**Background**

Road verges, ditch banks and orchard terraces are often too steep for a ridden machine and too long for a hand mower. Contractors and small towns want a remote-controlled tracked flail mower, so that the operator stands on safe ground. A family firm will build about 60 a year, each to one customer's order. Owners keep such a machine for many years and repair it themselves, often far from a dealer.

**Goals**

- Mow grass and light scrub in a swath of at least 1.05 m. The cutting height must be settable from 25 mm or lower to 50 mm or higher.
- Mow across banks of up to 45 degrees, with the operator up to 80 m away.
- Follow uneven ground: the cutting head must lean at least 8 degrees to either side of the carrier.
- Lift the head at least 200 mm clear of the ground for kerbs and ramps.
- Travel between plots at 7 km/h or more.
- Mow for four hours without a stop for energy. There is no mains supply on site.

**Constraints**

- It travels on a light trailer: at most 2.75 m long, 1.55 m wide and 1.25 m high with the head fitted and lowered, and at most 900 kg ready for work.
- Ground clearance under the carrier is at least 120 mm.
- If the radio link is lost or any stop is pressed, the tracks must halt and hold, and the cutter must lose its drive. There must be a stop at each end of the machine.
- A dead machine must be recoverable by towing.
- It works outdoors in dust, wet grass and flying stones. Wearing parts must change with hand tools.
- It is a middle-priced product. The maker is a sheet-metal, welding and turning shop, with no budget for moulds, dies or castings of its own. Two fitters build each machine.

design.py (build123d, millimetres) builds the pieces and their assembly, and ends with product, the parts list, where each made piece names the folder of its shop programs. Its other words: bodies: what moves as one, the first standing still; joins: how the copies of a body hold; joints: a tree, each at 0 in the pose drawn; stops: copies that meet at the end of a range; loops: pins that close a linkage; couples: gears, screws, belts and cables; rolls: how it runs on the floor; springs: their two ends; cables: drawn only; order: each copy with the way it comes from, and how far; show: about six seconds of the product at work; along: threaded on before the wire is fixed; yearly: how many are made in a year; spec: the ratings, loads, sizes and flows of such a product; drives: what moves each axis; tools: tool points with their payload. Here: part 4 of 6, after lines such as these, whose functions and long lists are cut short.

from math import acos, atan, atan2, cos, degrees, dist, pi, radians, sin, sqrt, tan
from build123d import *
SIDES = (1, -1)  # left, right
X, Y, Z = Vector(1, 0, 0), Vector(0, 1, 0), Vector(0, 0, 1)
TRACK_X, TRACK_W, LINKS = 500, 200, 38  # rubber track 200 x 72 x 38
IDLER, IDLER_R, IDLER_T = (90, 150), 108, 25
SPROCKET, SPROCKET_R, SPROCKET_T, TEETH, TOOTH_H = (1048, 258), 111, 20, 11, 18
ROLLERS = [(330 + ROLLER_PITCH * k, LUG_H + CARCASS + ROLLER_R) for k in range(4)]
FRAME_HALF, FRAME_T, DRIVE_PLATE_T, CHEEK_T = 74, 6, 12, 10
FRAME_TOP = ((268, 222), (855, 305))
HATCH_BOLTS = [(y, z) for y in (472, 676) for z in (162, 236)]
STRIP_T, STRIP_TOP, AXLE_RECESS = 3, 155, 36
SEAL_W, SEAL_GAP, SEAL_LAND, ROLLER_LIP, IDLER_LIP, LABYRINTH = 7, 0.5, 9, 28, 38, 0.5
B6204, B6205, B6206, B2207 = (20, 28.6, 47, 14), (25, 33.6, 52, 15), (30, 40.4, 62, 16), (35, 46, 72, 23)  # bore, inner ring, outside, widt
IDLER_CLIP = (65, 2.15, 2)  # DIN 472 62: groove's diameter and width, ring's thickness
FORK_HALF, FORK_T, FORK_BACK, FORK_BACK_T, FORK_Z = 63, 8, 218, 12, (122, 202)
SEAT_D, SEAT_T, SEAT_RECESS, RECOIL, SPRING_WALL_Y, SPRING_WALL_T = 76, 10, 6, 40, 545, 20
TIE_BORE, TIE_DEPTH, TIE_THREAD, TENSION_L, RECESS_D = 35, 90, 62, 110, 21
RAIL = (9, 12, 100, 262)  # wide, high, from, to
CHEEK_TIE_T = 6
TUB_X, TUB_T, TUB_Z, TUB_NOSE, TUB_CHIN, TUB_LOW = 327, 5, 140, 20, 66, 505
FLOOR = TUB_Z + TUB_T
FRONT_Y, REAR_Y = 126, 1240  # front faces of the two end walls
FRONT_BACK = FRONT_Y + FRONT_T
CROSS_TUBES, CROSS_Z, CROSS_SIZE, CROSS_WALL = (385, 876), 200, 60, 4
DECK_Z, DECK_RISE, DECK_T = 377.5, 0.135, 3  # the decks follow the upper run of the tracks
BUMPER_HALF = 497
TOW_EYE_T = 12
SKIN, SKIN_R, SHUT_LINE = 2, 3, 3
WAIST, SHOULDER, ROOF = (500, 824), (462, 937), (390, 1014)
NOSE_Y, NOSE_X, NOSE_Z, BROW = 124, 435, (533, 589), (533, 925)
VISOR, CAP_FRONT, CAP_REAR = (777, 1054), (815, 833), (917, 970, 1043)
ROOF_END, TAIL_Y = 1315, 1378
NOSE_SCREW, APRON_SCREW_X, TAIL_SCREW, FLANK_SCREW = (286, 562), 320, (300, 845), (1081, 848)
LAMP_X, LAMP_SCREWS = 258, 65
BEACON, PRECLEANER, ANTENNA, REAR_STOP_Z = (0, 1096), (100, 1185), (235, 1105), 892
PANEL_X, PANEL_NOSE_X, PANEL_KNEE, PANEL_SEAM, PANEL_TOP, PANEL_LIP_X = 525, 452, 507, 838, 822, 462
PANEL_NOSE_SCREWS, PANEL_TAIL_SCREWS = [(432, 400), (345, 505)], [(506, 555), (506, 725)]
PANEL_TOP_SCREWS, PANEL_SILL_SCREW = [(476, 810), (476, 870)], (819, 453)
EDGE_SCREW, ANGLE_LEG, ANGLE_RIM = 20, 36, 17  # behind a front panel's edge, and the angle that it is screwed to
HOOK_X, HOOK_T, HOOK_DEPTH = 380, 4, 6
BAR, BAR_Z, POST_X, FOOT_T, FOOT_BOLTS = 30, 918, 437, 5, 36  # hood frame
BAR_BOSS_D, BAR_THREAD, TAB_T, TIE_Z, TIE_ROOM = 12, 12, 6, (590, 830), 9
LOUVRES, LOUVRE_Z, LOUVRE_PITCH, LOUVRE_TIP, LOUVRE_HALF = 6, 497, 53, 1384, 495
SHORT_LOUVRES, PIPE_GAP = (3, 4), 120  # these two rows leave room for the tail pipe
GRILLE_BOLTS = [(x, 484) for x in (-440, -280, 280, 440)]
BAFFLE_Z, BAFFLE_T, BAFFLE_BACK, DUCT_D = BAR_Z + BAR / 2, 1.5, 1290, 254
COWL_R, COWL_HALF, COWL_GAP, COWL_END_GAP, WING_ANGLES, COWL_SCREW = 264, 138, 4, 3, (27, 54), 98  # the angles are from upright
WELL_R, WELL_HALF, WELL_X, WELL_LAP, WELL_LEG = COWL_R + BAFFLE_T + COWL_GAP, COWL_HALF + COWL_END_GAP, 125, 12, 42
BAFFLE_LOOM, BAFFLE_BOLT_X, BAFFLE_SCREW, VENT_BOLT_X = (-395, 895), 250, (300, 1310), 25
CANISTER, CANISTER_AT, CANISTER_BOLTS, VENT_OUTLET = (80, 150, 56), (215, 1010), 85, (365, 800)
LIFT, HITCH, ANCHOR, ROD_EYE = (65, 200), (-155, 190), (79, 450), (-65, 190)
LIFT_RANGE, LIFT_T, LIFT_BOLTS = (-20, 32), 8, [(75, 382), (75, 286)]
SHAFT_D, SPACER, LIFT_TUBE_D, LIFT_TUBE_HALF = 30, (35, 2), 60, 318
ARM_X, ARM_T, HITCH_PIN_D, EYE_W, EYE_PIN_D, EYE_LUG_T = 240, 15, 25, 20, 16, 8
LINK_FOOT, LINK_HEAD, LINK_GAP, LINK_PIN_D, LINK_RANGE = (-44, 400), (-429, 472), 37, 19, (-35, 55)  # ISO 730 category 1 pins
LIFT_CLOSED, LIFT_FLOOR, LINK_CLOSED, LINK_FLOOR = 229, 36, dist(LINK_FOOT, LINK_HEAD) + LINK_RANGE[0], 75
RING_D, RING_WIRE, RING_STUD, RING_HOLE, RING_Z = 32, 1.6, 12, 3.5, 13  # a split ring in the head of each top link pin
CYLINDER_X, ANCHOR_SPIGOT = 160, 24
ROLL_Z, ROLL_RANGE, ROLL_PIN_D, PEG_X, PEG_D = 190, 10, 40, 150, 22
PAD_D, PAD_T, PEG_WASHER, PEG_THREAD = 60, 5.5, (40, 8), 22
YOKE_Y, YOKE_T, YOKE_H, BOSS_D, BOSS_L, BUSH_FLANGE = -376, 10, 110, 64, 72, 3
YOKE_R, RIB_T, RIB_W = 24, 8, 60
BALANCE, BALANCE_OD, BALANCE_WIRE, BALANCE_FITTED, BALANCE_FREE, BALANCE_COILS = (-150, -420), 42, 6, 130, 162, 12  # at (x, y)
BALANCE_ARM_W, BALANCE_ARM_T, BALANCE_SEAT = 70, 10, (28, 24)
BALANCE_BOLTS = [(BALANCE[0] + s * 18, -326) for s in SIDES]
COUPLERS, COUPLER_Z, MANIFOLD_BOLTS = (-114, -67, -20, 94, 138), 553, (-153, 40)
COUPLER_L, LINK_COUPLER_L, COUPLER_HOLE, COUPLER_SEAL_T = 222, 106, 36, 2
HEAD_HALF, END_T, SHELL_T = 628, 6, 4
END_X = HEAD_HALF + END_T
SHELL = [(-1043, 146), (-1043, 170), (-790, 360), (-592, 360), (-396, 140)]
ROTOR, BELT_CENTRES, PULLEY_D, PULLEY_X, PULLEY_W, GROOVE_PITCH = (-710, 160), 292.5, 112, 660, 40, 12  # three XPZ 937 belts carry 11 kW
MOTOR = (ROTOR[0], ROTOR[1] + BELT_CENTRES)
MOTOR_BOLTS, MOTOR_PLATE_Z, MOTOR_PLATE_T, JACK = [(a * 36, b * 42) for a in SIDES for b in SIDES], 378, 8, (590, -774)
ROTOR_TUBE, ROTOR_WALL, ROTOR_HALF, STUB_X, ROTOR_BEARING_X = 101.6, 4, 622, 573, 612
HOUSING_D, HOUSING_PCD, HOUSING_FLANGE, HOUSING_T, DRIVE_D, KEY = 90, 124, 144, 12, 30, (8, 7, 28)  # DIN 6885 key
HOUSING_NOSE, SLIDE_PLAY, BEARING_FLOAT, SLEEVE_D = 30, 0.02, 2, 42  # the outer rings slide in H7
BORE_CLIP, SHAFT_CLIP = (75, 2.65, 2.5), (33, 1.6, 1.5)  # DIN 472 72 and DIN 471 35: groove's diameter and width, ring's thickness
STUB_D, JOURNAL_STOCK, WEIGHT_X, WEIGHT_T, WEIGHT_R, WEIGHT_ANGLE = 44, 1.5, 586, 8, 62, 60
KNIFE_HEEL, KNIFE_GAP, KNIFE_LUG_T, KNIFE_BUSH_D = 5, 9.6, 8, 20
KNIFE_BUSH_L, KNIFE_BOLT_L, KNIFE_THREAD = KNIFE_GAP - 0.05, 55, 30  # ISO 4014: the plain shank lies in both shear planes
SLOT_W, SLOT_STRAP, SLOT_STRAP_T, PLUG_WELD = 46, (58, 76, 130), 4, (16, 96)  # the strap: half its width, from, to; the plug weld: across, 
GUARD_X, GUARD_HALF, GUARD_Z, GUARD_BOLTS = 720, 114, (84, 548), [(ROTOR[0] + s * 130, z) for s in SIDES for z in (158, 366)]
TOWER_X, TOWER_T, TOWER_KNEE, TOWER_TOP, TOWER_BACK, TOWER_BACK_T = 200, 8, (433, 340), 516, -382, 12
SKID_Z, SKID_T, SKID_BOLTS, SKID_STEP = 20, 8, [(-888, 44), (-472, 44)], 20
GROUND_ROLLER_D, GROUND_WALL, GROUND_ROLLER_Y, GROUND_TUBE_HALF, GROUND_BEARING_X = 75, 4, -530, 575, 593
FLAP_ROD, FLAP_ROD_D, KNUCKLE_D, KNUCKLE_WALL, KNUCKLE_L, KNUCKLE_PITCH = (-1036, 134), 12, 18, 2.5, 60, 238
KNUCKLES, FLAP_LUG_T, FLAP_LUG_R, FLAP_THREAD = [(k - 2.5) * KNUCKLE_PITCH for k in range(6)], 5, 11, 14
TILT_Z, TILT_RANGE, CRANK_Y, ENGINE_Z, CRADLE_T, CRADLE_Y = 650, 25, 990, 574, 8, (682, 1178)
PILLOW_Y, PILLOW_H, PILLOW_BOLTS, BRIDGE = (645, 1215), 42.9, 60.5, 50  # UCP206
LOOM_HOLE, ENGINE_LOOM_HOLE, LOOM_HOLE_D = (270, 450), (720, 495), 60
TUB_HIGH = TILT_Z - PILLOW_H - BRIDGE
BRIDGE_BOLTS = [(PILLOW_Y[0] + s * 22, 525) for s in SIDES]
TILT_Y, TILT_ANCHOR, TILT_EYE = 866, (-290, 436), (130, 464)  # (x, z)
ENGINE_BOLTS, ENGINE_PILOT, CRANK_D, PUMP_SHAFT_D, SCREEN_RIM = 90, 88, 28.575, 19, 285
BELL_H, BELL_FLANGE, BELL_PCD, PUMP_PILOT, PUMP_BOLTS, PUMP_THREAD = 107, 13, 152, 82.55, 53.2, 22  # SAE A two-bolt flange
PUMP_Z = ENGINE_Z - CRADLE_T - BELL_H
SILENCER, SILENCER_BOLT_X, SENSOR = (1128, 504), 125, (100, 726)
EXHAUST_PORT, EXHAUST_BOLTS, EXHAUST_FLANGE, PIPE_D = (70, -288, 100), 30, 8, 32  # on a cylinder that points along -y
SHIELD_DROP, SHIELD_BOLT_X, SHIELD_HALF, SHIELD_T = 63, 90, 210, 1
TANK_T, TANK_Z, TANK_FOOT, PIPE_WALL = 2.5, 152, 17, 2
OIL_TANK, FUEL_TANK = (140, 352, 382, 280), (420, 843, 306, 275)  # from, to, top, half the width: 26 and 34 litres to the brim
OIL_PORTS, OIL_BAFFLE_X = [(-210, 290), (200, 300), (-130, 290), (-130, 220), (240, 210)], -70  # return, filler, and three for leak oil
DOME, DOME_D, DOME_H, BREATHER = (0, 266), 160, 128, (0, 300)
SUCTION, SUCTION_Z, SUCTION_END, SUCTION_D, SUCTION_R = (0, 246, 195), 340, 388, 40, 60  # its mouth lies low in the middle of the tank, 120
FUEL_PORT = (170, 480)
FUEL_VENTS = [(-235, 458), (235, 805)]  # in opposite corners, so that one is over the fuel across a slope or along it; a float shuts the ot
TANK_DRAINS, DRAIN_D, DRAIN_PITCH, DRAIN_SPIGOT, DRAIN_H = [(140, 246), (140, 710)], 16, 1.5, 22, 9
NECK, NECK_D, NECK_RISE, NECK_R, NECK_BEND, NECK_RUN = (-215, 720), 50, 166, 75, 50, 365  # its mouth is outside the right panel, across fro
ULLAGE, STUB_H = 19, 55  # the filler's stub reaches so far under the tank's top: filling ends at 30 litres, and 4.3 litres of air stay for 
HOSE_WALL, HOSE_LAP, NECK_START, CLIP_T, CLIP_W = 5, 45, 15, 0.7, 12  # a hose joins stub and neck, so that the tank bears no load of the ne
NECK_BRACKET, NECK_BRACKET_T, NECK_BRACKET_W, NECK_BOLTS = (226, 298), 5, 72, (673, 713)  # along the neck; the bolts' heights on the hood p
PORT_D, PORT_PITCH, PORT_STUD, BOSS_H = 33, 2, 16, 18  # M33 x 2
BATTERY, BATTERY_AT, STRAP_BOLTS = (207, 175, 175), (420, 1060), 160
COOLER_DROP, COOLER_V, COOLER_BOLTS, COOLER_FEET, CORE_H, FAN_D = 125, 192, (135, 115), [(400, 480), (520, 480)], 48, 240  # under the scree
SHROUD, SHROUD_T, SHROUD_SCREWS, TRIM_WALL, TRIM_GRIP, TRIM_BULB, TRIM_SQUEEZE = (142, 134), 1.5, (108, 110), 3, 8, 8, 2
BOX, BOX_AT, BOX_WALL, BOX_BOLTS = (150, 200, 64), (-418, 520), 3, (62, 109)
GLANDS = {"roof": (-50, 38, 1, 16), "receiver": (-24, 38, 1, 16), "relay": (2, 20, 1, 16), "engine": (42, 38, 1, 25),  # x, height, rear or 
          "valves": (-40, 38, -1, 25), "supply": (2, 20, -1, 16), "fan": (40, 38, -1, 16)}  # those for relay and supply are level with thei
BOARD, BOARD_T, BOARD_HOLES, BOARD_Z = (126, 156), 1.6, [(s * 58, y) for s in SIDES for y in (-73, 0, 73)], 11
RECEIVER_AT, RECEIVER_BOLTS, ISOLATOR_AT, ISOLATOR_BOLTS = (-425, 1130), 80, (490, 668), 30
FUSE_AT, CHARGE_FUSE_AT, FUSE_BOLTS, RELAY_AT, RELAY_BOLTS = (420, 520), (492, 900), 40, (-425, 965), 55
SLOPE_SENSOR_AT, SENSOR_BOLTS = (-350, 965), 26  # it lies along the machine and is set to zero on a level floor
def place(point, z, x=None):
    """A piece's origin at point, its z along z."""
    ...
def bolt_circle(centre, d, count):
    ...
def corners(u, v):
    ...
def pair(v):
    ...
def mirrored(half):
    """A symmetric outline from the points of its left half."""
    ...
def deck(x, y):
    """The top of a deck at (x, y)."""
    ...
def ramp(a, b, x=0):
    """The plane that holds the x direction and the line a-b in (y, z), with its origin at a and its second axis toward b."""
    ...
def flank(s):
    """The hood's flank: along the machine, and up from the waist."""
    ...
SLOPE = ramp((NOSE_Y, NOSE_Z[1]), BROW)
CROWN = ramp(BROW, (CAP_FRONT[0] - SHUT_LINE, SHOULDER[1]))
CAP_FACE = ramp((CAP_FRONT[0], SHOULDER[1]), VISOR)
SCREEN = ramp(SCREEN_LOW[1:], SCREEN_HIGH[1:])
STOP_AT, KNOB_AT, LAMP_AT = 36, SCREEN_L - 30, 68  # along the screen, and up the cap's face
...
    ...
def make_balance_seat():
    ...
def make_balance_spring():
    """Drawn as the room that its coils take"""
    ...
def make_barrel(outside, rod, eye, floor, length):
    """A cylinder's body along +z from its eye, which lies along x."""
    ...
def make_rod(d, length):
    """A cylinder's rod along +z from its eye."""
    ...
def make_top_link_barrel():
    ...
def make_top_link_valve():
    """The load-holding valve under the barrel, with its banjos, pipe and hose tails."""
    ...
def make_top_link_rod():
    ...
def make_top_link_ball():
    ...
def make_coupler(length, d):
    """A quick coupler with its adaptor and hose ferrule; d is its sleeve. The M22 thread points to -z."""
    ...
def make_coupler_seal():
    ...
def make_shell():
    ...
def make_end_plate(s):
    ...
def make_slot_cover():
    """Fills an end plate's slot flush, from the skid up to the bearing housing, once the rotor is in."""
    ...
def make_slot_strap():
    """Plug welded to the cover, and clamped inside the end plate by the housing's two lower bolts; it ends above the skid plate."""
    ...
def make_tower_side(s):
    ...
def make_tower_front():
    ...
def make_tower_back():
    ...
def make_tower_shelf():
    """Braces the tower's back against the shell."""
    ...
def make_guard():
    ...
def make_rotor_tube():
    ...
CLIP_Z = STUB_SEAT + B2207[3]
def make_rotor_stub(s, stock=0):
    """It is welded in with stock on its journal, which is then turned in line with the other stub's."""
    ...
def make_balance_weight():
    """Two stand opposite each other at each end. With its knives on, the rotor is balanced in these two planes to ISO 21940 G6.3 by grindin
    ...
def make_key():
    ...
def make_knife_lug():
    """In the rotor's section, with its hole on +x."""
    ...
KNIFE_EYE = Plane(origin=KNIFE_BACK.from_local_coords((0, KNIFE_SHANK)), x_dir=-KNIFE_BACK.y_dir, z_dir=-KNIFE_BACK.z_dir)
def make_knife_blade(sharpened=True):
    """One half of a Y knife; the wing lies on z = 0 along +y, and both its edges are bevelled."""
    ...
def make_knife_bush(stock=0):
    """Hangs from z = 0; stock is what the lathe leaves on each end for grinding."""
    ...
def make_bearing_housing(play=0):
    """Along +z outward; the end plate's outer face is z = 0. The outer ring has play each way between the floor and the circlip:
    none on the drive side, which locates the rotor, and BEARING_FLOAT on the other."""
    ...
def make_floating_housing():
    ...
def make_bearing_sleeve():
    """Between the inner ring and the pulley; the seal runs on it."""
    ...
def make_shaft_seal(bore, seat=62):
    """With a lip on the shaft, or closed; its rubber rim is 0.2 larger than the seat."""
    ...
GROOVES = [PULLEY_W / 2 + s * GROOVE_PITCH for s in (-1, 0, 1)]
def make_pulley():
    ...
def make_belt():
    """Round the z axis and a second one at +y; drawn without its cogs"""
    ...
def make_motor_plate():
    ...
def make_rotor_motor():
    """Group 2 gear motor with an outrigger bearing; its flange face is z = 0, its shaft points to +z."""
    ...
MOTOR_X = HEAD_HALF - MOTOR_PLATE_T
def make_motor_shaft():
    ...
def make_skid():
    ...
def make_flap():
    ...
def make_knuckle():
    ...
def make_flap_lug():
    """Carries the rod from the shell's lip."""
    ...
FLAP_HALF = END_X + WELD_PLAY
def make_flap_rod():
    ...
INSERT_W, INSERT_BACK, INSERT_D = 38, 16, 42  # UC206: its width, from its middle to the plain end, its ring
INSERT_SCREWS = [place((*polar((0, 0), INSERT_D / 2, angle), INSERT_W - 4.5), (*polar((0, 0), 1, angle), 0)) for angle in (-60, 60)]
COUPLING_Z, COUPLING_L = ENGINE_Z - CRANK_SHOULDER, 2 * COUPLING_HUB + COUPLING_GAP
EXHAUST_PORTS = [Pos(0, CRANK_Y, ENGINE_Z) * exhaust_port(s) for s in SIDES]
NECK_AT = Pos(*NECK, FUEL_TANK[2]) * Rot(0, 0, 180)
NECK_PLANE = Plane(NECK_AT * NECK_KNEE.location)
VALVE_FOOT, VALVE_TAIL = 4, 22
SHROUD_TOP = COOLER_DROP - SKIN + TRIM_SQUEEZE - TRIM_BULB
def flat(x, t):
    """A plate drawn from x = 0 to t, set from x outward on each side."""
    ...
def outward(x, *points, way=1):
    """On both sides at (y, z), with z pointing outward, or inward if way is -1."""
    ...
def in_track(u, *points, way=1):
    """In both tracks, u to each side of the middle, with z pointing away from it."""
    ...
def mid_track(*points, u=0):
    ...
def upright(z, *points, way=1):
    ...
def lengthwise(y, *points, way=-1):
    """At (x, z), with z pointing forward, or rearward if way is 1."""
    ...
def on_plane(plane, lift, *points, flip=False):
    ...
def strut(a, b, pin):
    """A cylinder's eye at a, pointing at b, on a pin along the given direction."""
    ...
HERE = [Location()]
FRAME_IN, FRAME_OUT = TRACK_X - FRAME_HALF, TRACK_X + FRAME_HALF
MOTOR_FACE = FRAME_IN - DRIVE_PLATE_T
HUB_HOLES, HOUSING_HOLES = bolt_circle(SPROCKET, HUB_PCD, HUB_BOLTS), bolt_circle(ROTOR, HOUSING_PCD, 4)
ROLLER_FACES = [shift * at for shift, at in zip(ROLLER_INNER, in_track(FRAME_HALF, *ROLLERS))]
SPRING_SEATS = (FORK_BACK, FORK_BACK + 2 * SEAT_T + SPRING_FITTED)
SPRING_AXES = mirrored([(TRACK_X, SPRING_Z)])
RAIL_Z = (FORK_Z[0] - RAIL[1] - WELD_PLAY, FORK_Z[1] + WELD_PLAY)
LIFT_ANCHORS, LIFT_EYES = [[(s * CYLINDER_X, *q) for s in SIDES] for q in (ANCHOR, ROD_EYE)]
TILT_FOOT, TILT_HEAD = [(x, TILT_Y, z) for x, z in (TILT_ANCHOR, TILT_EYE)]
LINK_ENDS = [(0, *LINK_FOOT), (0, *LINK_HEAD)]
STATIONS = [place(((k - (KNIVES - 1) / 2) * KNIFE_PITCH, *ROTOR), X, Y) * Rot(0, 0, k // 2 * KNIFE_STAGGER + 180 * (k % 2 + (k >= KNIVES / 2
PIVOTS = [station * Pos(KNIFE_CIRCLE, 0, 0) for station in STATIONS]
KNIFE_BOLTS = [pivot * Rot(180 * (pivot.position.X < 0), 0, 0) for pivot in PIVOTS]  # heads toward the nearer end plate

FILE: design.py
WEIGHTS = [place((x, *ROTOR), X, Plane(end).y_dir * s) for x, end in ((WEIGHT_X, STATIONS[-1]), (-WEIGHT_X - WEIGHT_T, STATIONS[0])) for s in SIDES]
LUG_OUT = KNIFE_GAP / 2 + KNIFE_LUG_T
PINS = {  # a pin's places, and the length of its shank
    "Cylinder pin": (outward(CYLINDER_X - EYE_FORK / 2, ROD_EYE, way=-1) + lengthwise(TILT_Y - EYE_FORK / 2, TILT_ANCHOR, TILT_EYE), EYE_FORK + 0.5),
    "Hitch pin": (outward(YOKE_HALF, HITCH), HITCH_GRIP + 0.5),
    "Top link pin": (outward(LUG_FACE, LINK_FOOT, LINK_HEAD)[:2], 2 * LUG_FACE + 0.5),
}
PIN_ENDS = [at * Pos(0, 0, -length) * Rot(180, 0, 0) for pins, length in PINS.values() for at in pins]
SHAFT_ENDS = outward(SHAFT_HALF, LIFT, ANCHOR) + [place((PULLEY_X + PULLEY_W, *q), X) for q in (ROTOR, MOTOR)] + outward(LINK_GAP, ANCHOR, way=-1)
ROLL_END = place((0, TOWER_BACK - TOWER_BACK_T + ROLL_PIN_L, ROLL_Z), Y)
PEGS = lengthwise(TOWER_BACK - TOWER_BACK_T, *mirrored([(PEG_X, ROLL_Z)]))
CRADLE_FLOOR = ENGINE_Z - CRADLE_T
COWL_HALVES = [Pos(0, CRANK_Y, TILT_Z) * Rot(0, 0, turn) for turn in (0, 180)]
WINGS = [half * Rot(0, WING_ANGLES[0], 0) for half in COWL_HALVES]
PILLOW_HOLES = [(s * PILLOW_BOLTS, y) for y in PILLOW_Y for s in SIDES]
BOX_PLANE = deck(*BOX_AT)
GLAND_PLACES = {name: BOX_PLANE.location * place((x, end * BOX[1] / 2, z), Y * end, X) for name, (x, z, end, _) in GLANDS.items()}
BOX_CORNERS = corners(BOX[0] / 2 - 8, BOX[1] / 2 - 8)
STOPS = [SCREEN.location * Pos(0, STOP_AT, 0), place((0, TAIL_Y, REAR_STOP_Z), Y)]
NECK_MOUTH = NECK_PLANE.offset(NECK_RUN).location
DOME_TOP = OIL_TANK[2] + DOME_H + TANK_T
LAMPS = on_plane(CAP_FACE, 0, *mirrored([(LAMP_X, LAMP_AT)]))
FEET = [deck(s * POST_X, BAR_Y) for s in SIDES]
FOOT_HOLES = pair(FOOT_BOLTS)
lifted = lambda height, spots: [at * Pos(0, 0, height) for at in spots]
behind = lambda depth, spots: [at * Pos(0, 0, -depth) * Rot(180, 0, 0) for at in spots]
INSERTS = [place((0, y - e * INSERT_BACK, TILT_Z), Y * e, Z) for y, e in zip(PILLOW_Y, (-1, 1))]
BATTERY_PLACE = deck(*BATTERY_AT).location * Rot(0, 0, -90)
STRAP_HOLES = on_plane(deck(*BATTERY_AT), 0, *pair(STRAP_BOLTS))
BOX_HOLES = on_plane(BOX_PLANE, 0, *corners(*BOX_BOLTS))
UNIT_HOLES = [at for unit, bolts in ((RECEIVER_AT, RECEIVER_BOLTS), (ISOLATOR_AT, ISOLATOR_BOLTS), (FUSE_AT, FUSE_BOLTS), (CHARGE_FUSE_AT, FUSE_BOLTS), (RELAY_AT, RELAY_BOLTS), (SLOPE_SENSOR_AT, SENSOR_BOLTS)) for at in on_plane(deck(*unit), 0, *pair(bolts))]
APRON_SCREWS = lengthwise(CAP_FRONT[0], *[(k * APRON_SCREW_X, BAR_Z) for k in (-1, 0, 1)])
COUPLER_SEATS = lengthwise(FRONT_BACK - COUPLER_SEAL_T, *[(x, COUPLER_Z) for x in COUPLERS])
BAFFLE_SCREWS = upright(PANEL_TOP + BAFFLE_T, *mirrored([BAFFLE_SCREW]))
SILL_SCREWS, TAIL_SCREWS = outward(PANEL_X, PANEL_SILL_SCREW), lengthwise(TAIL_Y, *mirrored([TAIL_SCREW]), way=1)
FLANK_SCREWS = [at for s in SIDES for at in on_plane(flank(s), 0, (FLANK_SCREW[0], FLANK_SCREW[1] - WAIST[1]), flip=s < 0)]
EDGE_SCREWS = [at for s in SIDES for at in on_plane(nose_plane(s), 0, *[(EDGE_SCREW, z) for z in NOSE_HEIGHTS], flip=s < 0)]

places = {
    # Chassis
    "Tub": HERE,
    "Front wall": [Pos(0, FRONT_Y, 0)],
    "Rear wall": [Pos(0, REAR_Y, 0)],
    "Tow eye": flat(TUB_X - TOW_EYE_T, TOW_EYE_T),
    "Left deck": HERE,
    "Right deck": HERE,
    "Cross tube": [Pos(0, y, CROSS_Z) for y in CROSS_TUBES],
    "Bumper": HERE,
    "Bumper end": flat(BUMPER_HALF, 3),
    "Bridge": [Pos(0, y, TUB_HIGH + BRIDGE / 2) for y in PILLOW_Y],
    "Bridge sleeve": upright(TUB_HIGH, *PILLOW_HOLES),
    "Bridge foot": flat(TUB_X, TUB_T),
    "Bridge bolt": outward(TUB_X + TUB_T, *BRIDGE_BOLTS),
    "Bridge nut": outward(TUB_X - TUB_T, *BRIDGE_BOLTS, way=-1),
    "Tilt anchor": [Pos(0, TILT_Y + e, 0) for e in (-EYE_FORK / 2, EYE_FORK / 2 - EYE_LUG_T)],
    "Top link lug": flat(LINK_GAP, LIFT_T),
    # Track units
    "Drive plate": flat(MOTOR_FACE, DRIVE_PLATE_T),
    "Frame plate": flat(FRAME_OUT, FRAME_T),
    "Frame top": [ramp(*FRAME_TOP, s * TRACK_X).location for s in SIDES],
    "Frame doubler": flat(FRAME_OUT + FRAME_T, TUB_T),
    "Frame strip": flat(FRAME_OUT + FRAME_T, STRIP_T),
    "Idler cheek": [Pos(s * TRACK_X + u, 0, 0) for s in SIDES for u in (FRAME_HALF - CHEEK_T, -FRAME_HALF)],

    "Guide rail": [Pos(s * TRACK_X + u, 0, z) for s in SIDES for u in (FRAME_HALF - CHEEK_T - RAIL[0], CHEEK_T - FRAME_HALF) for z in RAIL_Z],
    "Cheek tie": [Pos(s * TRACK_X, 0, z) for s in SIDES for z in (RAIL_Z[0] - CHEEK_TIE_T, RAIL_Z[1] + RAIL[1])],
    "Spring wall": [Pos(s * TRACK_X, SPRING_WALL_Y, 0) for s in SIDES],
    "Frame hatch": flat(FRAME_OUT + FRAME_T, 3),
    "Hatch bolt": outward(FRAME_OUT + FRAME_T + 3, *HATCH_BOLTS),
    "Track": [Pos(s * TRACK_X, 0, 0) for s in SIDES],
    "Track motor": outward(MOTOR_FACE, SPROCKET),
    "Track hub": outward(MOTOR_FACE, SPROCKET),
    "Track motor screw": outward(MOTOR_FACE, *HUB_HOLES, way=-1),
    "Sprocket": mid_track(SPROCKET, u=-SPROCKET_T / 2),
    "Sprocket screw": outward(TRACK_X + SPROCKET_T / 2, *HUB_HOLES),
    "Track roller": mid_track(*ROLLERS),
    "Roller axle": mid_track(*ROLLERS),
    "Wheel bearing inner": in_track(ROLLER_SEAT, *ROLLERS),
    "Wheel bearing outer": in_track(ROLLER_SEAT, *ROLLERS),
    "Roller seal": in_track(ROLLER_SEAT + B6204[3] + SEAL_GAP, *ROLLERS),
    "Axle collar": in_track(AXLE_HALF, *ROLLERS),
    "Axle washer": ROLLER_FACES,
    "Axle bolt": lifted(2.5, ROLLER_FACES),
    "Idler disc": mid_track(IDLER, u=-IDLER_T / 2),
    "Idler hub": mid_track(IDLER),
    "Idler circlip": in_track(IDLER_SEAT - IDLER_CLIP[2], IDLER),
    "Idler axle": mid_track(IDLER),
    "Idler spacer": mid_track(IDLER, u=IDLER_SEAT),
    "Idler bearing inner": in_track(IDLER_SEAT, IDLER),
    "Idler bearing outer": in_track(IDLER_SEAT, IDLER),
    "Idler seal": in_track(IDLER_SEAT + B6206[3] + SEAL_GAP, IDLER),
    "Idler collar": in_track(IDLER_HALF, IDLER),
    "Fork arm": [Pos(s * TRACK_X + u, 0, 0) for s in SIDES for u in (FORK_HALF - FORK_T, -FORK_HALF)],
    "Fork back": [Pos(s * TRACK_X, 0, 0) for s in SIDES],
    "Spring guide": lengthwise(SPRING_SEATS[0], *SPRING_AXES, way=1),
    "Spring seat": lengthwise(SPRING_SEATS[1], *SPRING_AXES),
    "Track spring": lengthwise(FORK_BACK + SEAT_T, *SPRING_AXES, way=1),
    "Tie bolt": lengthwise(FORK_BACK + TIE_DEPTH, *SPRING_AXES),
    "Tension screw": lengthwise(SPRING_SEATS[1] - SEAT_RECESS + TENSION_L, *SPRING_AXES, way=1),
    "Tension nut": lengthwise(SPRING_WALL_Y + SPRING_WALL_T, *SPRING_AXES, way=1),
    # Lift and hitch
    "Lift side": flat(TUB_X, LIFT_T),
    "Lift cover": flat(TUB_X - COVER_W, COVER_W),
    "Lift washer": outward(TUB_X + LIFT_T, *LIFT_BOLTS),
    "Lift bolt": outward(TUB_X + LIFT_T + 2.5, *LIFT_BOLTS),
    "Lift nut": outward(TUB_X - TUB_T, *LIFT_BOLTS, way=-1),
    "Lift tube": [place((0, *LIFT), X, -Y)],
    "Lift bush": outward(LIFT_TUBE_HALF, LIFT),
    "Lift arm": flat(ARM_X, ARM_T),
    "Lift lever": flat(CYLINDER_X - EYE_FORK / 2, EYE_LUG_T) + flat(CYLINDER_X + EYE_FORK / 2 - EYE_LUG_T, EYE_LUG_T),
    "Hitch bush": outward(ARM_X + ARM_T, HITCH),
    "Cross shaft": [place((0, *LIFT), X)],
    "Anchor pin": outward(LUG_FACE, ANCHOR),
    "Anchor spacer": outward(CYLINDER_X + EYE_W / 2 + SPACER_GAP, ANCHOR),
    "Anchor collar": outward(LUG_FACE + SPACER_GAP, ANCHOR),
    "End washer": SHAFT_ENDS,
    "End bolt": lifted(4, SHAFT_ENDS + [ROLL_END]),
    "Lift barrel": [strut(a, b, X) for a, b in zip(LIFT_ANCHORS, LIFT_EYES)],
    "Lift rod": [strut(b, a, X) for a, b in zip(LIFT_ANCHORS, LIFT_EYES)],
    **{name: pins for name, (pins, _) in PINS.items()},
    "Pin washer": PIN_ENDS,
    "Pin bolt": lifted(4, PIN_ENDS),
    "Pin ring": [at * Pos(0, 0.6 - (RING_D - RING_WIRE) / 2, RING_Z) for at in PINS["Top link pin"][0]],
    "Yoke": HERE,
    "Yoke rib": [Pos(0, 0, z) for z in (ROLL_Z - YOKE_H / 2, ROLL_Z + YOKE_H / 2 - RIB_T)],
    "Yoke boss": lengthwise(BOSS_Y, (0, ROLL_Z)),
    "Grease nipple": [place((0, LIFT[0] - LIFT_TUBE_D / 2, LIFT[1]), -Y), place((BOSS_D / 2, BOSS_Y + BOSS_L / 2, ROLL_Z), X)],
    "Roll bush": lengthwise(BOSS_Y, (0, ROLL_Z)) + lengthwise(BOSS_Y + BOSS_L, (0, ROLL_Z), way=1),
    "Roll pin": lengthwise(TOWER_BACK - TOWER_BACK_T, (0, ROLL_Z)),
    "Roll peg": PEGS,
    "Thrust pad": lifted(-TOWER_BACK_T, PEGS),
    "Peg washer": behind(PEG_L, PEGS),
    "Peg bolt": behind(PEG_L + PEG_WASHER[1], PEGS),
    "Roll washer": [ROLL_END],
    "Balance arm": HERE,
    "Balance seat": upright(BALANCE_Z - TOWER_T, BALANCE) + upright(BALANCE_Z + BALANCE_FITTED + BALANCE_ARM_T, BALANCE, way=-1),
    "Balance spring": upright(BALANCE_Z, BALANCE),
    "Balance bolt": upright(BALANCE_Z + BALANCE_ARM_T, *BALANCE_BOLTS),
    "Balance nut": upright(BALANCE_Z - RIB_T, *BALANCE_BOLTS, way=-1),
    "Top link barrel": [strut(*LINK_ENDS, X)],
    "Top link valve": [strut(*LINK_ENDS, X)],
    "Top link rod": [strut(*LINK_ENDS[::-1], X)],
    "Top link ball": [Pos(q) for q in LINK_ENDS],
    "Coupler": COUPLER_SEATS[:3],
    "Link coupler": COUPLER_SEATS[3:],
    "Coupler seal": lifted(-COUPLER_SEAL_T, COUPLER_SEATS),
    # Flail head
    "Shell": HERE,
    "Left end plate": flat(HEAD_HALF, END_T)[:1],
    "Right end plate": flat(HEAD_HALF, END_T)[1:],
    "Slot cover": flat(HEAD_HALF, END_T),
    "Slot strap": flat(HEAD_HALF - SLOT_STRAP_T, SLOT_STRAP_T),
    "Left tower side": HERE,
    "Right tower side": HERE,
    "Tower front": HERE,
    "Tower back": [Pos(0, TOWER_BACK, 0)],
    "Tower shelf": HERE,
    "Flap": [Pos(0, *FLAP_ROD)],
    "Knuckle": [place((x - KNUCKLE_L / 2, *FLAP_ROD), X) for x in KNUCKLES],
    "Flap lug": flat(KNUCKLE_PITCH - FLAP_LUG_T / 2, FLAP_LUG_T),
    "Flap rod": [place((0, *FLAP_ROD), X)],
    "Flap washer": outward(FLAP_HALF, FLAP_ROD),
    "Flap screw": outward(FLAP_HALF + 1.6, FLAP_ROD),
    "Rotor tube": [place((-ROTOR_HALF, *ROTOR), X)],
    "Drive stub": outward(STUB_X, ROTOR)[:1],
    "Plain stub": outward(STUB_X, ROTOR)[1:],
    "Balance weight": WEIGHTS,
    "Knife lug": [station * Pos(0, 0, z) for station in STATIONS for z in (KNIFE_GAP / 2, -LUG_OUT)],
    "Knife blade": [pivot * Rot(turn, 0, 0) * KNIFE_EYE.location.inverse() for pivot in PIVOTS for turn in (0, 180)],
    "Knife bush": lifted(KNIFE_BUSH_L / 2, PIVOTS),
    "Knife bolt": lifted(LUG_OUT, KNIFE_BOLTS),
    "Knife nut": behind(LUG_OUT, KNIFE_BOLTS),
    "Bearing housing": outward(END_X, ROTOR)[:1],
    "Floating housing": outward(END_X, ROTOR)[1:],
    "Rotor bearing inner": outward(ROTOR_BEARING_X, ROTOR),
    "Rotor bearing outer": outward(ROTOR_BEARING_X, ROTOR),
    "Bore circlip": [place((x, *ROTOR), X * -s, Y) for s, x in zip(SIDES, (ROTOR_BEARING_X, BEARING_FLOAT - ROTOR_BEARING_X))],
    "Shaft circlip": outward(STUB_X + CLIP_Z, ROTOR)[1:],
    "Bearing sleeve": outward(PULLEY_X, ROTOR)[:1],
    "Shaft seal": outward(END_X + 4, ROTOR)[:1],
    "Bearing cap": outward(END_X + 5, ROTOR)[1:],
    "Housing bolt": outward(END_X + HOUSING_T, *HOUSING_HOLES),
    "Housing nut": [at * Pos(0, 0, SLOT_STRAP_T * (at.position.Z < ROTOR[1])) for at in outward(HEAD_HALF, *HOUSING_HOLES, way=-1)],
    "Pulley": [place((PULLEY_X, *q), X, Y) for q in (ROTOR, MOTOR)],
    "Key": [place((PULLEY_X + PULLEY_W / 2, *q), X, Y) for q in (ROTOR, MOTOR)],
    "Belt": [place((PULLEY_X + u, *ROTOR), X, Y) for u in GROOVES],
    "Motor plate": HERE,
    "Rotor motor": [place((MOTOR_X, *MOTOR), X, Y)],
    "Motor shaft": [place((MOTOR_X, *MOTOR), X, Y)],
    "Motor washer": [place((END_X, MOTOR[0] + u, MOTOR[1] + v), X) for u, v in MOTOR_BOLTS],
    "Motor bolt": [place((END_X + 1.6, MOTOR[0] + u, MOTOR[1] + v), X) for u, v in MOTOR_BOLTS],
    "Jack screw": upright(SHELL[2][1] + 50, JACK),
    "Jack nut": upright(MOTOR_PLATE_Z + MOTOR_PLATE_T, JACK),
    "Belt guard": HERE,
    "Guard bolt": [place((END_X + SKIN, *q), X) for q in GUARD_BOLTS],
    "Skid": flat(HEAD_HALF - END_T - 3, 44),
    "Skid plate": flat(HEAD_HALF - END_T, END_T),
    "Skid bolt": outward(END_X, *SKID_BOLTS),
    "Skid nut": outward(HEAD_HALF - END_T, *SKID_BOLTS, way=-1),
    "Roller stub": outward(HEAD_HALF - END_T, (GROUND_ROLLER_Y, GROUND_ROLLER_D / 2), way=-1),
    "Ground roller": [place((-GROUND_TUBE_HALF, GROUND_ROLLER_Y, GROUND_ROLLER_D / 2), X)],
    "Roller end": outward(GROUND_TUBE_HALF, (GROUND_ROLLER_Y, GROUND_ROLLER_D / 2)),
    "Roller bearing inner": outward(GROUND_BEARING_X, (GROUND_ROLLER_Y, GROUND_ROLLER_D / 2)),
    "Roller bearing outer": outward(GROUND_BEARING_X, (GROUND_ROLLER_Y, GROUND_ROLLER_D / 2)),
    # Engine bay
    "Cradle": HERE,
    "Trunnion": lengthwise(CRADLE_Y[0], (0, TILT_Z)) + lengthwise(CRADLE_Y[1], (0, TILT_Z), way=1),
    "Cradle lever": [Pos(0, TILT_Y + e, 0) for e in (-EYE_FORK / 2, EYE_FORK / 2 - EYE_LUG_T)],
    "Pillow block": [Pos(0, y, TILT_Z) for y in PILLOW_Y],
    "Pillow insert": INSERTS,
    "Insert screw": [insert * at for insert in INSERTS for at in INSERT_SCREWS],
    "Pillow bolt": upright(TUB_HIGH, *PILLOW_HOLES, way=-1),
    "Pillow washer": upright(TILT_Z - PILLOW_H + 17, *PILLOW_HOLES),
    "Pillow nut": upright(TILT_Z - PILLOW_H + 17 + 2.5, *PILLOW_HOLES),
    "Engine": [Pos(0, CRANK_Y, ENGINE_Z)],
    "Crankshaft": [Pos(0, CRANK_Y, ENGINE_Z)],
    "Engine bolt": upright(CRADLE_FLOOR, *[(u, CRANK_Y + v) for u, v in corners(ENGINE_BOLTS, ENGINE_BOLTS)], way=-1),
    "Coupling": [Pos(0, CRANK_Y, COUPLING_Z)],
    "Coupling screw": [place((0, CRANK_Y + CRANK_D / 2 + 16, COUPLING_Z - 15), Y)],
    "Bell housing": [Pos(0, CRANK_Y, CRADLE_FLOOR)],
    "Bell screw": upright(CRADLE_FLOOR - BELL_FLANGE, *bolt_circle((0, CRANK_Y), BELL_PCD, 4), way=-1),
    "Pump": [Pos(0, CRANK_Y, PUMP_Z)],
    "Pump shaft": [Pos(0, CRANK_Y, PUMP_Z)],
    "Pump screw": upright(PUMP_Z - 12, *[(0, CRANK_Y + s * PUMP_BOLTS) for s in SIDES], way=-1),
    "Silencer": [Pos(0, *SILENCER)],
    "Silencer bolt": upright(ENGINE_Z, *mirrored([(SILENCER_BOLT_X, SILENCER[0])])),
    "Exhaust screw": [port * Pos(u * EXHAUST_BOLTS, 0, EXHAUST_FLANGE) for port in EXHAUST_PORTS for u in SIDES],
    "Heat shield": [Pos(0, *SILENCER)],
    "Shield bolt": upright(SILENCER[1] - SHIELD_DROP - SHIELD_T, *mirrored([(SHIELD_BOLT_X, SILENCER[0])]), way=-1),
    "Inclinometer": [Pos(*SENSOR, ENGINE_Z) * Rot(0, 0, 90), deck(*SLOPE_SENSOR_AT).location],  # for the cradle's tilt, and for the slope along the machine
    "Sensor screw": upright(ENGINE_Z + 4, *[(SENSOR[0] + s * SENSOR_BOLTS, SENSOR[1]) for s in SIDES]),
    "Tilt barrel": [strut(TILT_FOOT, TILT_HEAD, Y)],
    "Tilt rod": [strut(TILT_HEAD, TILT_FOOT, Y)],
    "Oil trough": HERE,
    "Oil saddle": HERE,
    "Oil back": HERE,
    "Oil baffle": [Pos(OIL_BAFFLE_X, 0, 0)],
    "Oil dome": upright(OIL_TANK[2], DOME),
    "Dome lid": upright(DOME_TOP - TANK_T, DOME),
    "Fuel trough": HERE,
    "Fuel saddle": HERE,
    "Fuel back": HERE,
    "Tank boss": upright(OIL_TANK[2], *OIL_PORTS) + upright(DOME_TOP, BREATHER) + upright(FUEL_TANK[2], FUEL_PORT, *FUEL_VENTS) + [NECK_MOUTH],
    "Drain boss": upright(TANK_Z, *TANK_DRAINS, way=-1),
    "Drain plug": upright(TANK_Z - DRAIN_H, *TANK_DRAINS, way=-1),
    "Tank bolt": upright(TUB_Z, *TANK_BOLTS, way=-1),
    "Tank nut": upright(FLOOR + TANK_T, *TANK_BOLTS),
    "Filler stub": lifted(-TANK_T - ULLAGE, [NECK_AT]),
    "Filler hose": [NECK_AT],
    "Filler clip": lifted(STUB_H - HOSE_LAP + 10, [NECK_AT]) + [NECK_PLANE.offset(NECK_START + HOSE_LAP - 10 - CLIP_W).location],
    "Filler neck": [NECK_PLANE.offset(NECK_START).location],
    "Neck bracket": HERE,
    "Neck bolt": lengthwise(BAR_Y + BAR / 2, *[(-POST_X, z) for z in NECK_BOLTS], way=1),
    "Neck nut": lengthwise(BAR_Y - BAR / 2 - NECK_BRACKET_T, *[(-POST_X, z) for z in NECK_BOLTS]),
    "Fuel cap": lifted(BOSS_H, [NECK_MOUTH]),
    "Drip ring": lifted(BOSS_H - 6, [NECK_MOUTH]),
    "Return filter": upright(OIL_TANK[2] + BOSS_H, OIL_PORTS[0]),
    "Oil breather": upright(DOME_TOP + BOSS_H, BREATHER),
    "Oil filler plug": upright(OIL_TANK[2] + BOSS_H, OIL_PORTS[1]),
    "Suction pipe": [Pos(SUCTION)],
    "Drain pipe": upright(OIL_TANK[2] + BOSS_H, *OIL_PORTS[2:]),
    "Fuel pickup": upright(FUEL_TANK[2] + BOSS_H, FUEL_PORT),
    "Vent pipe": upright(FUEL_TANK[2] + BOSS_H, *FUEL_VENTS),
    "Vent valve": upright(BAFFLE_Z + BAFFLE_T, (0, BAR_Y)),
    "Canister": upright(BAFFLE_Z + BAFFLE_T, CANISTER_AT),
    "Canister screw": upright(BAFFLE_Z + BAFFLE_T + 4, *CANISTER_HOLES),
    "Canister nut": upright(BAFFLE_Z, *CANISTER_HOLES, way=-1),
    "Vent outlet": behind(DECK_T, [deck(*VENT_OUTLET).location]),
    "Vent nut": [deck(*VENT_OUTLET).location],
    "Manifold": [Pos(0, FRONT_BACK, COUPLER_Z)],
    "Manifold bolt": lengthwise(FRONT_Y, *[(x, COUPLER_Z) for x in MANIFOLD_BOLTS]),
    "Cooler bridge": HERE,
    "Cooler bridge bolt": outward(TUB_X, *COOLER_FEET),
    "Cooler bridge nut": outward(TUB_X - TUB_T - 3, *COOLER_FEET, way=-1),
    "Oil cooler": [COOLER.location],
    "Cooler screw": on_plane(COOLER, 4, *corners(*COOLER_BOLTS)),
    "Cooler shroud": [COOLER.location],
    "Shroud screw": on_plane(COOLER, CORE_H + SHROUD_T, *corners(*SHROUD_SCREWS)),
    "Shroud seal": on_plane(COOLER, SHROUD_TOP, (0, 0)),
    # Electrics
    "Battery": [BATTERY_PLACE],
    "Battery strap": [BATTERY_PLACE],
    "Strap bolt": lifted(3, STRAP_HOLES),
    "Strap nut": behind(DECK_T, STRAP_HOLES),
    "Control box": [BOX_PLANE.location],
    "Control box lid": on_plane(BOX_PLANE, BOX[2], (0, 0)),
    "Lid screw": on_plane(BOX_PLANE, BOX[2] + 4, *BOX_CORNERS),
    "Gland": [at for name, at in GLAND_PLACES.items() if GLANDS[name][3] == 16],
    "Loom gland": [at for name, at in GLAND_PLACES.items() if GLANDS[name][3] == 25],
    "Grommet": outward(TUB_X - TUB_T, LOOM_HOLE) + outward(TUB_X - TUB_T, ENGINE_LOOM_HOLE)[1:],
    "Cable tie": [Pos(-POST_X, BAR_Y, z) for z in TIE_Z] + [Pos(POST_X, BAR_Y, TIE_Z[1]) * Rot(0, 0, 180)],
    "Controller board": on_plane(BOX_PLANE, BOARD_Z, (0, 0)),
    "Board screw": on_plane(BOX_PLANE, BOARD_Z + BOARD_T, *BOARD_HOLES),
    "Receiver": [deck(*RECEIVER_AT).location],
    "Safety relay": [deck(*RELAY_AT).location],
    "Isolator": [deck(*ISOLATOR_AT).location],
    "Main fuse": [deck(*FUSE_AT).location],
    "Charge fuse": [deck(*CHARGE_FUSE_AT).location],
    "Unit screw": lifted(BOX_WALL, BOX_HOLES) + lifted(4, UNIT_HOLES),
    "Unit nut": behind(DECK_T, BOX_HOLES + UNIT_HOLES),
    "Lamp": LAMPS,
    "Lamp lens": LAMPS,
    "Lamp screw": on_plane(CAP_FACE, -SKIN, *[(s * LAMP_X + e * LAMP_SCREWS, LAMP_AT) for s in SIDES for e in SIDES], flip=True),
    "Beacon": upright(ROOF[1], BEACON),
    "Beacon lens": upright(ROOF[1], BEACON),
    "Beacon lid": upright(ROOF[1], BEACON),
    "Antenna": upright(ROOF[1], ANTENNA),
    "Roof nut": upright(ROOF[1] - SKIN, BEACON, ANTENNA, way=-1),
    "Precleaner": upright(ROOF[1], PRECLEANER),
    "Precleaner screw": upright(ROOF[1] - SKIN, *bolt_circle(PRECLEANER, 84, 3), way=-1),
    "Stop button": STOPS,
    "Button nut": lifted(-SKIN - 8, STOPS),
    # Hood and panels
    "Hood bar": [Pos(0, BAR_Y, BAR_Z)],
    "Bar boss": lifted(-SKIN, APRON_SCREWS),
    "Hood post": [place((s * POST_X, BAR_Y, BAR_Z - BAR / 2), X, -Z) for s in SIDES],
    "Post foot": [foot.location for foot in FEET],
    "Foot bolt": [at for foot in FEET for at in on_plane(foot, FOOT_T, *FOOT_HOLES)],
    "Foot nut": [at for foot in FEET for at in on_plane(foot, -DECK_T, *FOOT_HOLES, flip=True)],
    "Panel tab": [Pos(0, 0, PANEL_TOP - SKIN - TAB_T), Pos(0, 0, PANEL_TOP - SKIN) * Rot(0, 180, 0)],
    "Grille frame": HERE,
    "Louvre": [Pos(0, 0, LOUVRE_Z + k * LOUVRE_PITCH) for k in range(LOUVRES) if k not in SHORT_LOUVRES],
    "Short louvre": [Pos(s * (LOUVRE_HALF + PIPE_GAP) / 2, 0, LOUVRE_Z + k * LOUVRE_PITCH) for s in SIDES for k in SHORT_LOUVRES],
    "Grille bolt": lengthwise(REAR_Y + TUB_T + 3, *GRILLE_BOLTS, way=1),
    "Grille nut": lengthwise(REAR_Y, *GRILLE_BOLTS),
    "Air baffle": HERE,
    "Well end": [half * Pos(0, -WELL_HALF, 0) for half in COWL_HALVES],
    "Well side": COWL_HALVES,
    "Well wing": WINGS,
    "Cowl tray": COWL_HALVES[:1],
    "Cowl wing": WINGS,
    "Cowl screw": upright(ENGINE_Z + SCREEN_RIM + BAFFLE_T, *[(u, CRANK_Y + v) for u, v in COWL_SCREWS]),
    "Baffle grommet": upright(BAFFLE_Z, *mirrored([BAFFLE_LOOM]), PRECLEANER),
    "Baffle bolt": upright(BAFFLE_Z + BAFFLE_T + VALVE_FOOT, *[(x, BAR_Y) for x in BAR_BOLTS[:2]]) + upright(BAFFLE_Z + BAFFLE_T, *[(x, BAR_Y) for x in BAR_BOLTS[2:]]),
    "Baffle nut": upright(BAR_Z - BAR / 2, *[(x, BAR_Y) for x in BAR_BOLTS], way=-1),
    "Baffle screw": BAFFLE_SCREWS,
    "Left front panel": HERE,
    "Right front panel": HERE,
    "Left rear panel": HERE,
    "Right rear panel": HERE,
    "Panel angle": [Location(), Pos(0, 0, sum(NOSE_HEIGHTS)) * Rot(0, 180, 0)],
    "Clinch nut": lengthwise(FRONT_BACK + SKIN, *mirrored(PANEL_NOSE_SCREWS), way=1) + lengthwise(REAR_Y + TUB_T - SKIN, *mirrored(PANEL_TAIL_SCREWS))
    + on_plane(SCREEN, -SKIN, (0, KNOB_AT), *SCREEN_SCREWS[:2], flip=True) + behind(SKIN + 3, SILL_SCREWS + FLANK_SCREWS + TAIL_SCREWS) + on_plane(COOLER, -3, *corners(*COOLER_BOLTS), flip=True)
    + behind(BAFFLE_T + 3, BAFFLE_SCREWS) + on_plane(SCREEN, -SKIN, *SCREEN_SCREWS[2:], flip=True) + behind(2 * SKIN, EDGE_SCREWS),
    "Panel nose screw": lengthwise(FRONT_Y, *mirrored(PANEL_NOSE_SCREWS)),
    "Panel edge screw": EDGE_SCREWS,
    "Panel tail screw": lengthwise(REAR_Y + TUB_T + 3, *mirrored(PANEL_TAIL_SCREWS), way=1),
    "Panel top screw": upright(PANEL_TOP, *mirrored(PANEL_TOP_SCREWS)),
    "Panel sill screw": SILL_SCREWS,
    "Panel stay": [stay_plane(s).offset(-SKIN).location for s in SIDES],
    "Panel stay screw": [stay_plane(s).location for s in SIDES],
    "Hood bracket": [Pos(0, FLANK_SCREW[0], 0) * Rot(0, 0, turn) for turn in (0, 180)],
    "Cap": HERE,
    "Cap face": HERE,
    "Apron screw": APRON_SCREWS,
    "Rear hood": HERE,
    "Hood tail": HERE,
    "Tail screw": TAIL_SCREWS,
    "Flank screw": FLANK_SCREWS,
    "Left bonnet half": HERE,
    "Right bonnet half": HERE,
    "Bonnet hook": flat(HOOK_X, HOOK_T),
    "Bonnet sill": [SLOPE.location],
    "Bonnet crown": [CROWN.location],
    "Intake tray": HERE,
    "Screen": [SCREEN.location],
    "Screen screw": on_plane(SCREEN, SKIN, *SCREEN_SCREWS),
    "Screen knob": on_plane(SCREEN, SKIN, (0, KNOB_AT)),
    "Nose screw": lengthwise(NOSE_Y, *mirrored([NOSE_SCREW])),
}


def copies(name, piece):
    return [at * piece for at in places[name]]


if __name__ == "__main__":
    assembly = Compound(children=[
        *copies("Tub", make_tub()),  # Tub
        *copies("Front wall", make_front_wall()),  # Front wall
        *copies("Rear wall", make_rear_wall()),  # Rear wall
        *copies("Tow eye", make_tow_eye()),  # Tow eye
        *copies("Left deck", make_deck(1)),  # Left deck
        *copies("Right deck", make_deck(-1)),  # Right deck

        *copies("Cross tube", make_cross_tube()),  # Cross tube
        *copies("Bumper", make_bumper()),  # Bumper
        *copies("Bumper end", make_bumper_end()),  # Bumper end
        *copies("Bridge", make_bridge()),  # Bridge
        *copies("Bridge sleeve", make_bridge_sleeve()),  # Bridge sleeve
        *copies("Bridge foot", make_bridge_foot()),  # Bridge foot
        *copies("Bridge bolt", make_hex_bolt(10, 25)),  # Bridge bolt
        *copies("Bridge nut", make_nut(10)),  # Bridge nut
        *copies("Tilt anchor", make_tilt_anchor()),  # Tilt anchor
        *copies("Top link lug", make_top_link_lug()),  # Top link lug
        *copies("Drive plate", make_drive_plate()),  # Drive plate
        *copies("Frame plate", make_frame_plate()),  # Frame plate
        *copies("Frame top", make_frame_top()),  # Frame top
        *copies("Frame doubler", make_frame_doubler()),  # Frame doubler
        *copies("Frame strip", make_frame_strip()),  # Frame strip
        *copies("Idler cheek", make_idler_cheek()),  # Idler cheek
        *copies("Guide rail", make_guide_rail()),  # Guide rail
        *copies("Cheek tie", make_cheek_tie()),  # Cheek tie
        *copies("Spring wall", make_spring_wall()),  # Spring wall
        *copies("Frame hatch", make_frame_hatch()),  # Frame hatch
        *copies("Hatch bolt", make_hex_bolt(6, 10)),  # Hatch bolt
        *copies("Track", make_track()),  # Track
        *copies("Track motor", make_track_motor()),  # Track motor
        *copies("Track hub", make_track_hub()),  # Track hub
        *copies("Track motor screw", make_cap_screw(10, 25)),  # Track motor screw
        *copies("Sprocket", make_sprocket()),  # Sprocket
        *copies("Sprocket screw", make_cap_screw(10, 35)),  # Sprocket screw
        *copies("Track roller", make_track_roller()),  # Track roller
        *copies("Roller axle", make_roller_axle()),  # Roller axle
        *copies("Wheel bearing inner", make_inner_ring(B6204)),  # Wheel bearing inner
        *copies("Wheel bearing outer", make_outer_ring(B6204)),  # Wheel bearing outer
        *copies("Roller seal", make_shaft_seal(ROLLER_LIP, B6204[2])),  # Roller seal
        *copies("Axle collar", make_axle_collar()),  # Axle collar
        *copies("Axle washer", make_washer(12)),  # Axle washer
        *copies("Axle bolt", make_hex_bolt(12, 30)),  # Axle bolt
        *copies("Idler disc", make_idler_disc()),  # Idler disc
        *copies("Idler hub", make_idler_hub()),  # Idler hub
        *copies("Idler circlip", make_circlip(B6206[2] - 8, IDLER_CLIP[0], IDLER_CLIP[2])),  # Idler circlip
        *copies("Idler axle", make_idler_axle()),  # Idler axle
        *copies("Idler spacer", make_idler_spacer()),  # Idler spacer
        *copies("Idler bearing inner", make_inner_ring(B6206)),  # Idler bearing inner
        *copies("Idler bearing outer", make_outer_ring(B6206)),  # Idler bearing outer
        *copies("Idler seal", make_shaft_seal(IDLER_LIP, B6206[2])),  # Idler seal
        *copies("Idler collar", make_idler_collar()),  # Idler collar
        *copies("Fork arm", make_fork_arm()),  # Fork arm
        *copies("Fork back", make_fork_back()),  # Fork back
        *copies("Spring guide", make_spring_guide()),  # Spring guide
        *copies("Spring seat", make_spring_seat()),  # Spring seat
        *copies("Track spring", make_track_spring()),  # Track spring
        *copies("Tie bolt", make_hex_bolt(16, 130)),  # Tie bolt
        *copies("Tension screw", make_hex_bolt(20, TENSION_L)),  # Tension screw
        *copies("Tension nut", make_nut(20, False)),  # Tension nut
        *copies("Lift side", make_lift_side()),  # Lift side
        *copies("Lift cover", make_lift_cover()),  # Lift cover
        *copies("Lift washer", make_washer(14)),  # Lift washer
        *copies("Lift bolt", make_hex_bolt(14, 35)),  # Lift bolt
        *copies("Lift nut", make_nut(14)),  # Lift nut
        *copies("Lift tube", make_lift_tube()),  # Lift tube
        *copies("Lift bush", make_lift_bush()),  # Lift bush
        *copies("Lift arm", make_lift_arm()),  # Lift arm
        *copies("Lift lever", make_lift_lever()),  # Lift lever
        *copies("Hitch bush", make_hitch_bush()),  # Hitch bush
        *copies("Cross shaft", make_cross_shaft()),  # Cross shaft
        *copies("Anchor pin", make_anchor_pin()),  # Anchor pin
        *copies("Anchor spacer", make_anchor_spacer()),  # Anchor spacer
        *copies("Anchor collar", make_anchor_collar()),  # Anchor collar
        *copies("End washer", make_end_washer(40, 12)),  # End washer
        *copies("End bolt", make_hex_bolt(12, 30)),  # End bolt
        *copies("Lift barrel", make_barrel(38, 16, SHAFT_D + 0.1, LIFT_FLOOR, 200)),  # Lift barrel
        *copies("Lift rod", make_rod(16, LIFT_CLOSED - LIFT_FLOOR)),  # Lift rod
        *copies("Cylinder pin", make_cylinder_pin()),  # Cylinder pin
        *copies("Hitch pin", make_hitch_pin()),  # Hitch pin
        *copies("Top link pin", make_top_link_pin()),  # Top link pin
        *copies("Pin washer", make_end_washer(32, 8)),  # Pin washer
        *copies("Pin bolt", make_hex_bolt(8, 20)),  # Pin bolt
        *copies("Pin ring", make_pin_ring()),  # Pin ring
        *copies("Yoke", make_yoke()),  # Yoke
        *copies("Yoke rib", make_yoke_rib()),  # Yoke rib
        *copies("Yoke boss", make_yoke_boss()),  # Yoke boss
        *copies("Grease nipple", make_grease_nipple()),  # Grease nipple
        *copies("Roll bush", make_roll_bush()),  # Roll bush
        *copies("Roll pin", make_roll_pin()),  # Roll pin
        *copies("Roll peg", make_roll_peg()),  # Roll peg
        *copies("Thrust pad", make_thrust_pad()),  # Thrust pad
        *copies("Peg washer", make_peg_washer()),  # Peg washer
        *copies("Peg bolt", make_hex_bolt(12, 25)),  # Peg bolt
        *copies("Roll washer", make_end_washer(58, 12)),  # Roll washer
        *copies("Balance arm", make_balance_arm()),  # Balance arm
        *copies("Balance seat", make_balance_seat()),  # Balance seat
        *copies("Balance spring", make_balance_spring()),  # Balance spring
        *copies("Balance bolt", make_hex_bolt(10, 35)),  # Balance bolt
        *copies("Balance nut", make_nut(10)),  # Balance nut
        *copies("Top link barrel", make_top_link_barrel()),  # Top link barrel
        *copies("Top link valve", make_top_link_valve()),  # Top link valve
        *copies("Top link rod", make_top_link_rod()),  # Top link rod
        *copies("Top link ball", make_top_link_ball()),  # Top link ball
        *copies("Coupler", make_coupler(COUPLER_L, 36)),  # Coupler
        *copies("Link coupler", make_coupler(LINK_COUPLER_L, 28)),  # Link coupler
        *copies("Coupler seal", make_coupler_seal()),  # Coupler seal
        *copies("Shell", make_shell()),  # Shell
        *copies("Left end plate", make_end_plate(1)),  # Left end plate
        *copies("Right end plate", make_end_plate(-1)),  # Right end plate
        *copies("Slot cover", make_slot_cover()),  # Slot cover
        *copies("Slot strap", make_slot_strap()),  # Slot strap
        *copies("Left tower side", make_tower_side(1)),  # Left tower side
        *copies("Right tower side", make_tower_side(-1)),  # Right tower side
        *copies("Tower front", make_tower_front()),  # Tower front
        *copies("Tower back", make_tower_back()),  # Tower back
        *copies("Tower shelf", make_tower_shelf()),  # Tower shelf
        *copies("Flap", make_flap()),  # Flap
        *copies("Knuckle", make_knuckle()),  # Knuckle
        *copies("Flap lug", make_flap_lug()),  # Flap lug
        *copies("Flap rod", make_flap_rod()),  # Flap rod
        *copies("Flap washer", make_washer(6)),  # Flap washer
        *copies("Flap screw", make_button_screw(6, 12)),  # Flap screw
        *copies("Rotor tube", make_rotor_tube()),  # Rotor tube
        *copies("Drive stub", make_rotor_stub(1)),  # Drive stub
        *copies("Plain stub", make_rotor_stub(-1)),  # Plain stub
        *copies("Balance weight", make_balance_weight()),  # Balance weight
        *copies("Knife lug", make_knife_lug()),  # Knife lug
        *copies("Knife blade", make_knife_blade()),  # Knife blade
        *copies("Knife bush", make_knife_bush()),  # Knife bush
        *copies("Knife bolt", make_hex_bolt(12, KNIFE_BOLT_L)),  # Knife bolt
        *copies("Knife nut", make_nut(12)),  # Knife nut
        *copies("Bearing housing", make_bearing_housing()),  # Bearing housing
        *copies("Floating housing", make_floating_housing()),  # Floating housing
        *copies("Rotor bearing inner", make_inner_ring(B2207)),  # Rotor bearing inner
        *copies("Rotor bearing outer", make_outer_ring(B2207)),  # Rotor bearing outer
        *copies("Bore circlip", make_circlip(B2207[2] - 9, BORE_CLIP[0], BORE_CLIP[2])),  # Bore circlip
        *copies("Shaft circlip", make_circlip(SHAFT_CLIP[0], B2207[0] + 6, SHAFT_CLIP[2])),  # Shaft circlip
        *copies("Bearing sleeve", make_bearing_sleeve()),  # Bearing sleeve
        *copies("Shaft seal", make_shaft_seal(SLEEVE_D)),  # Shaft seal
        *copies("Bearing cap", make_shaft_seal(0)),  # Bearing cap
        *copies("Housing bolt", make_hex_bolt(10, 35)),  # Housing bolt
        *copies("Housing nut", make_nut(10)),  # Housing nut
        *copies("Pulley", make_pulley()),  # Pulley
        *copies("Key", make_key()),  # Key
        *copies("Belt", make_belt()),  # Belt
        *copies("Motor plate", make_motor_plate()),  # Motor plate
        *copies("Rotor motor", make_rotor_motor()),  # Rotor motor
        *copies("Motor shaft", make_motor_shaft()),  # Motor shaft
        *copies("Motor washer", make_washer(8)),  # Motor washer
        *copies("Motor bolt", make_hex_bolt(8, 25)),  # Motor bolt
        *copies("Jack screw", make_hex_bolt(8, 50)),  # Jack screw
        *copies("Jack nut", make_nut(8, False)),  # Jack nut
        *copies("Belt guard", make_guard()),  # Belt guard
        *copies("Guard bolt", make_hex_bolt(6, 10)),  # Guard bolt
        *copies("Skid", make_skid()),  # Skid
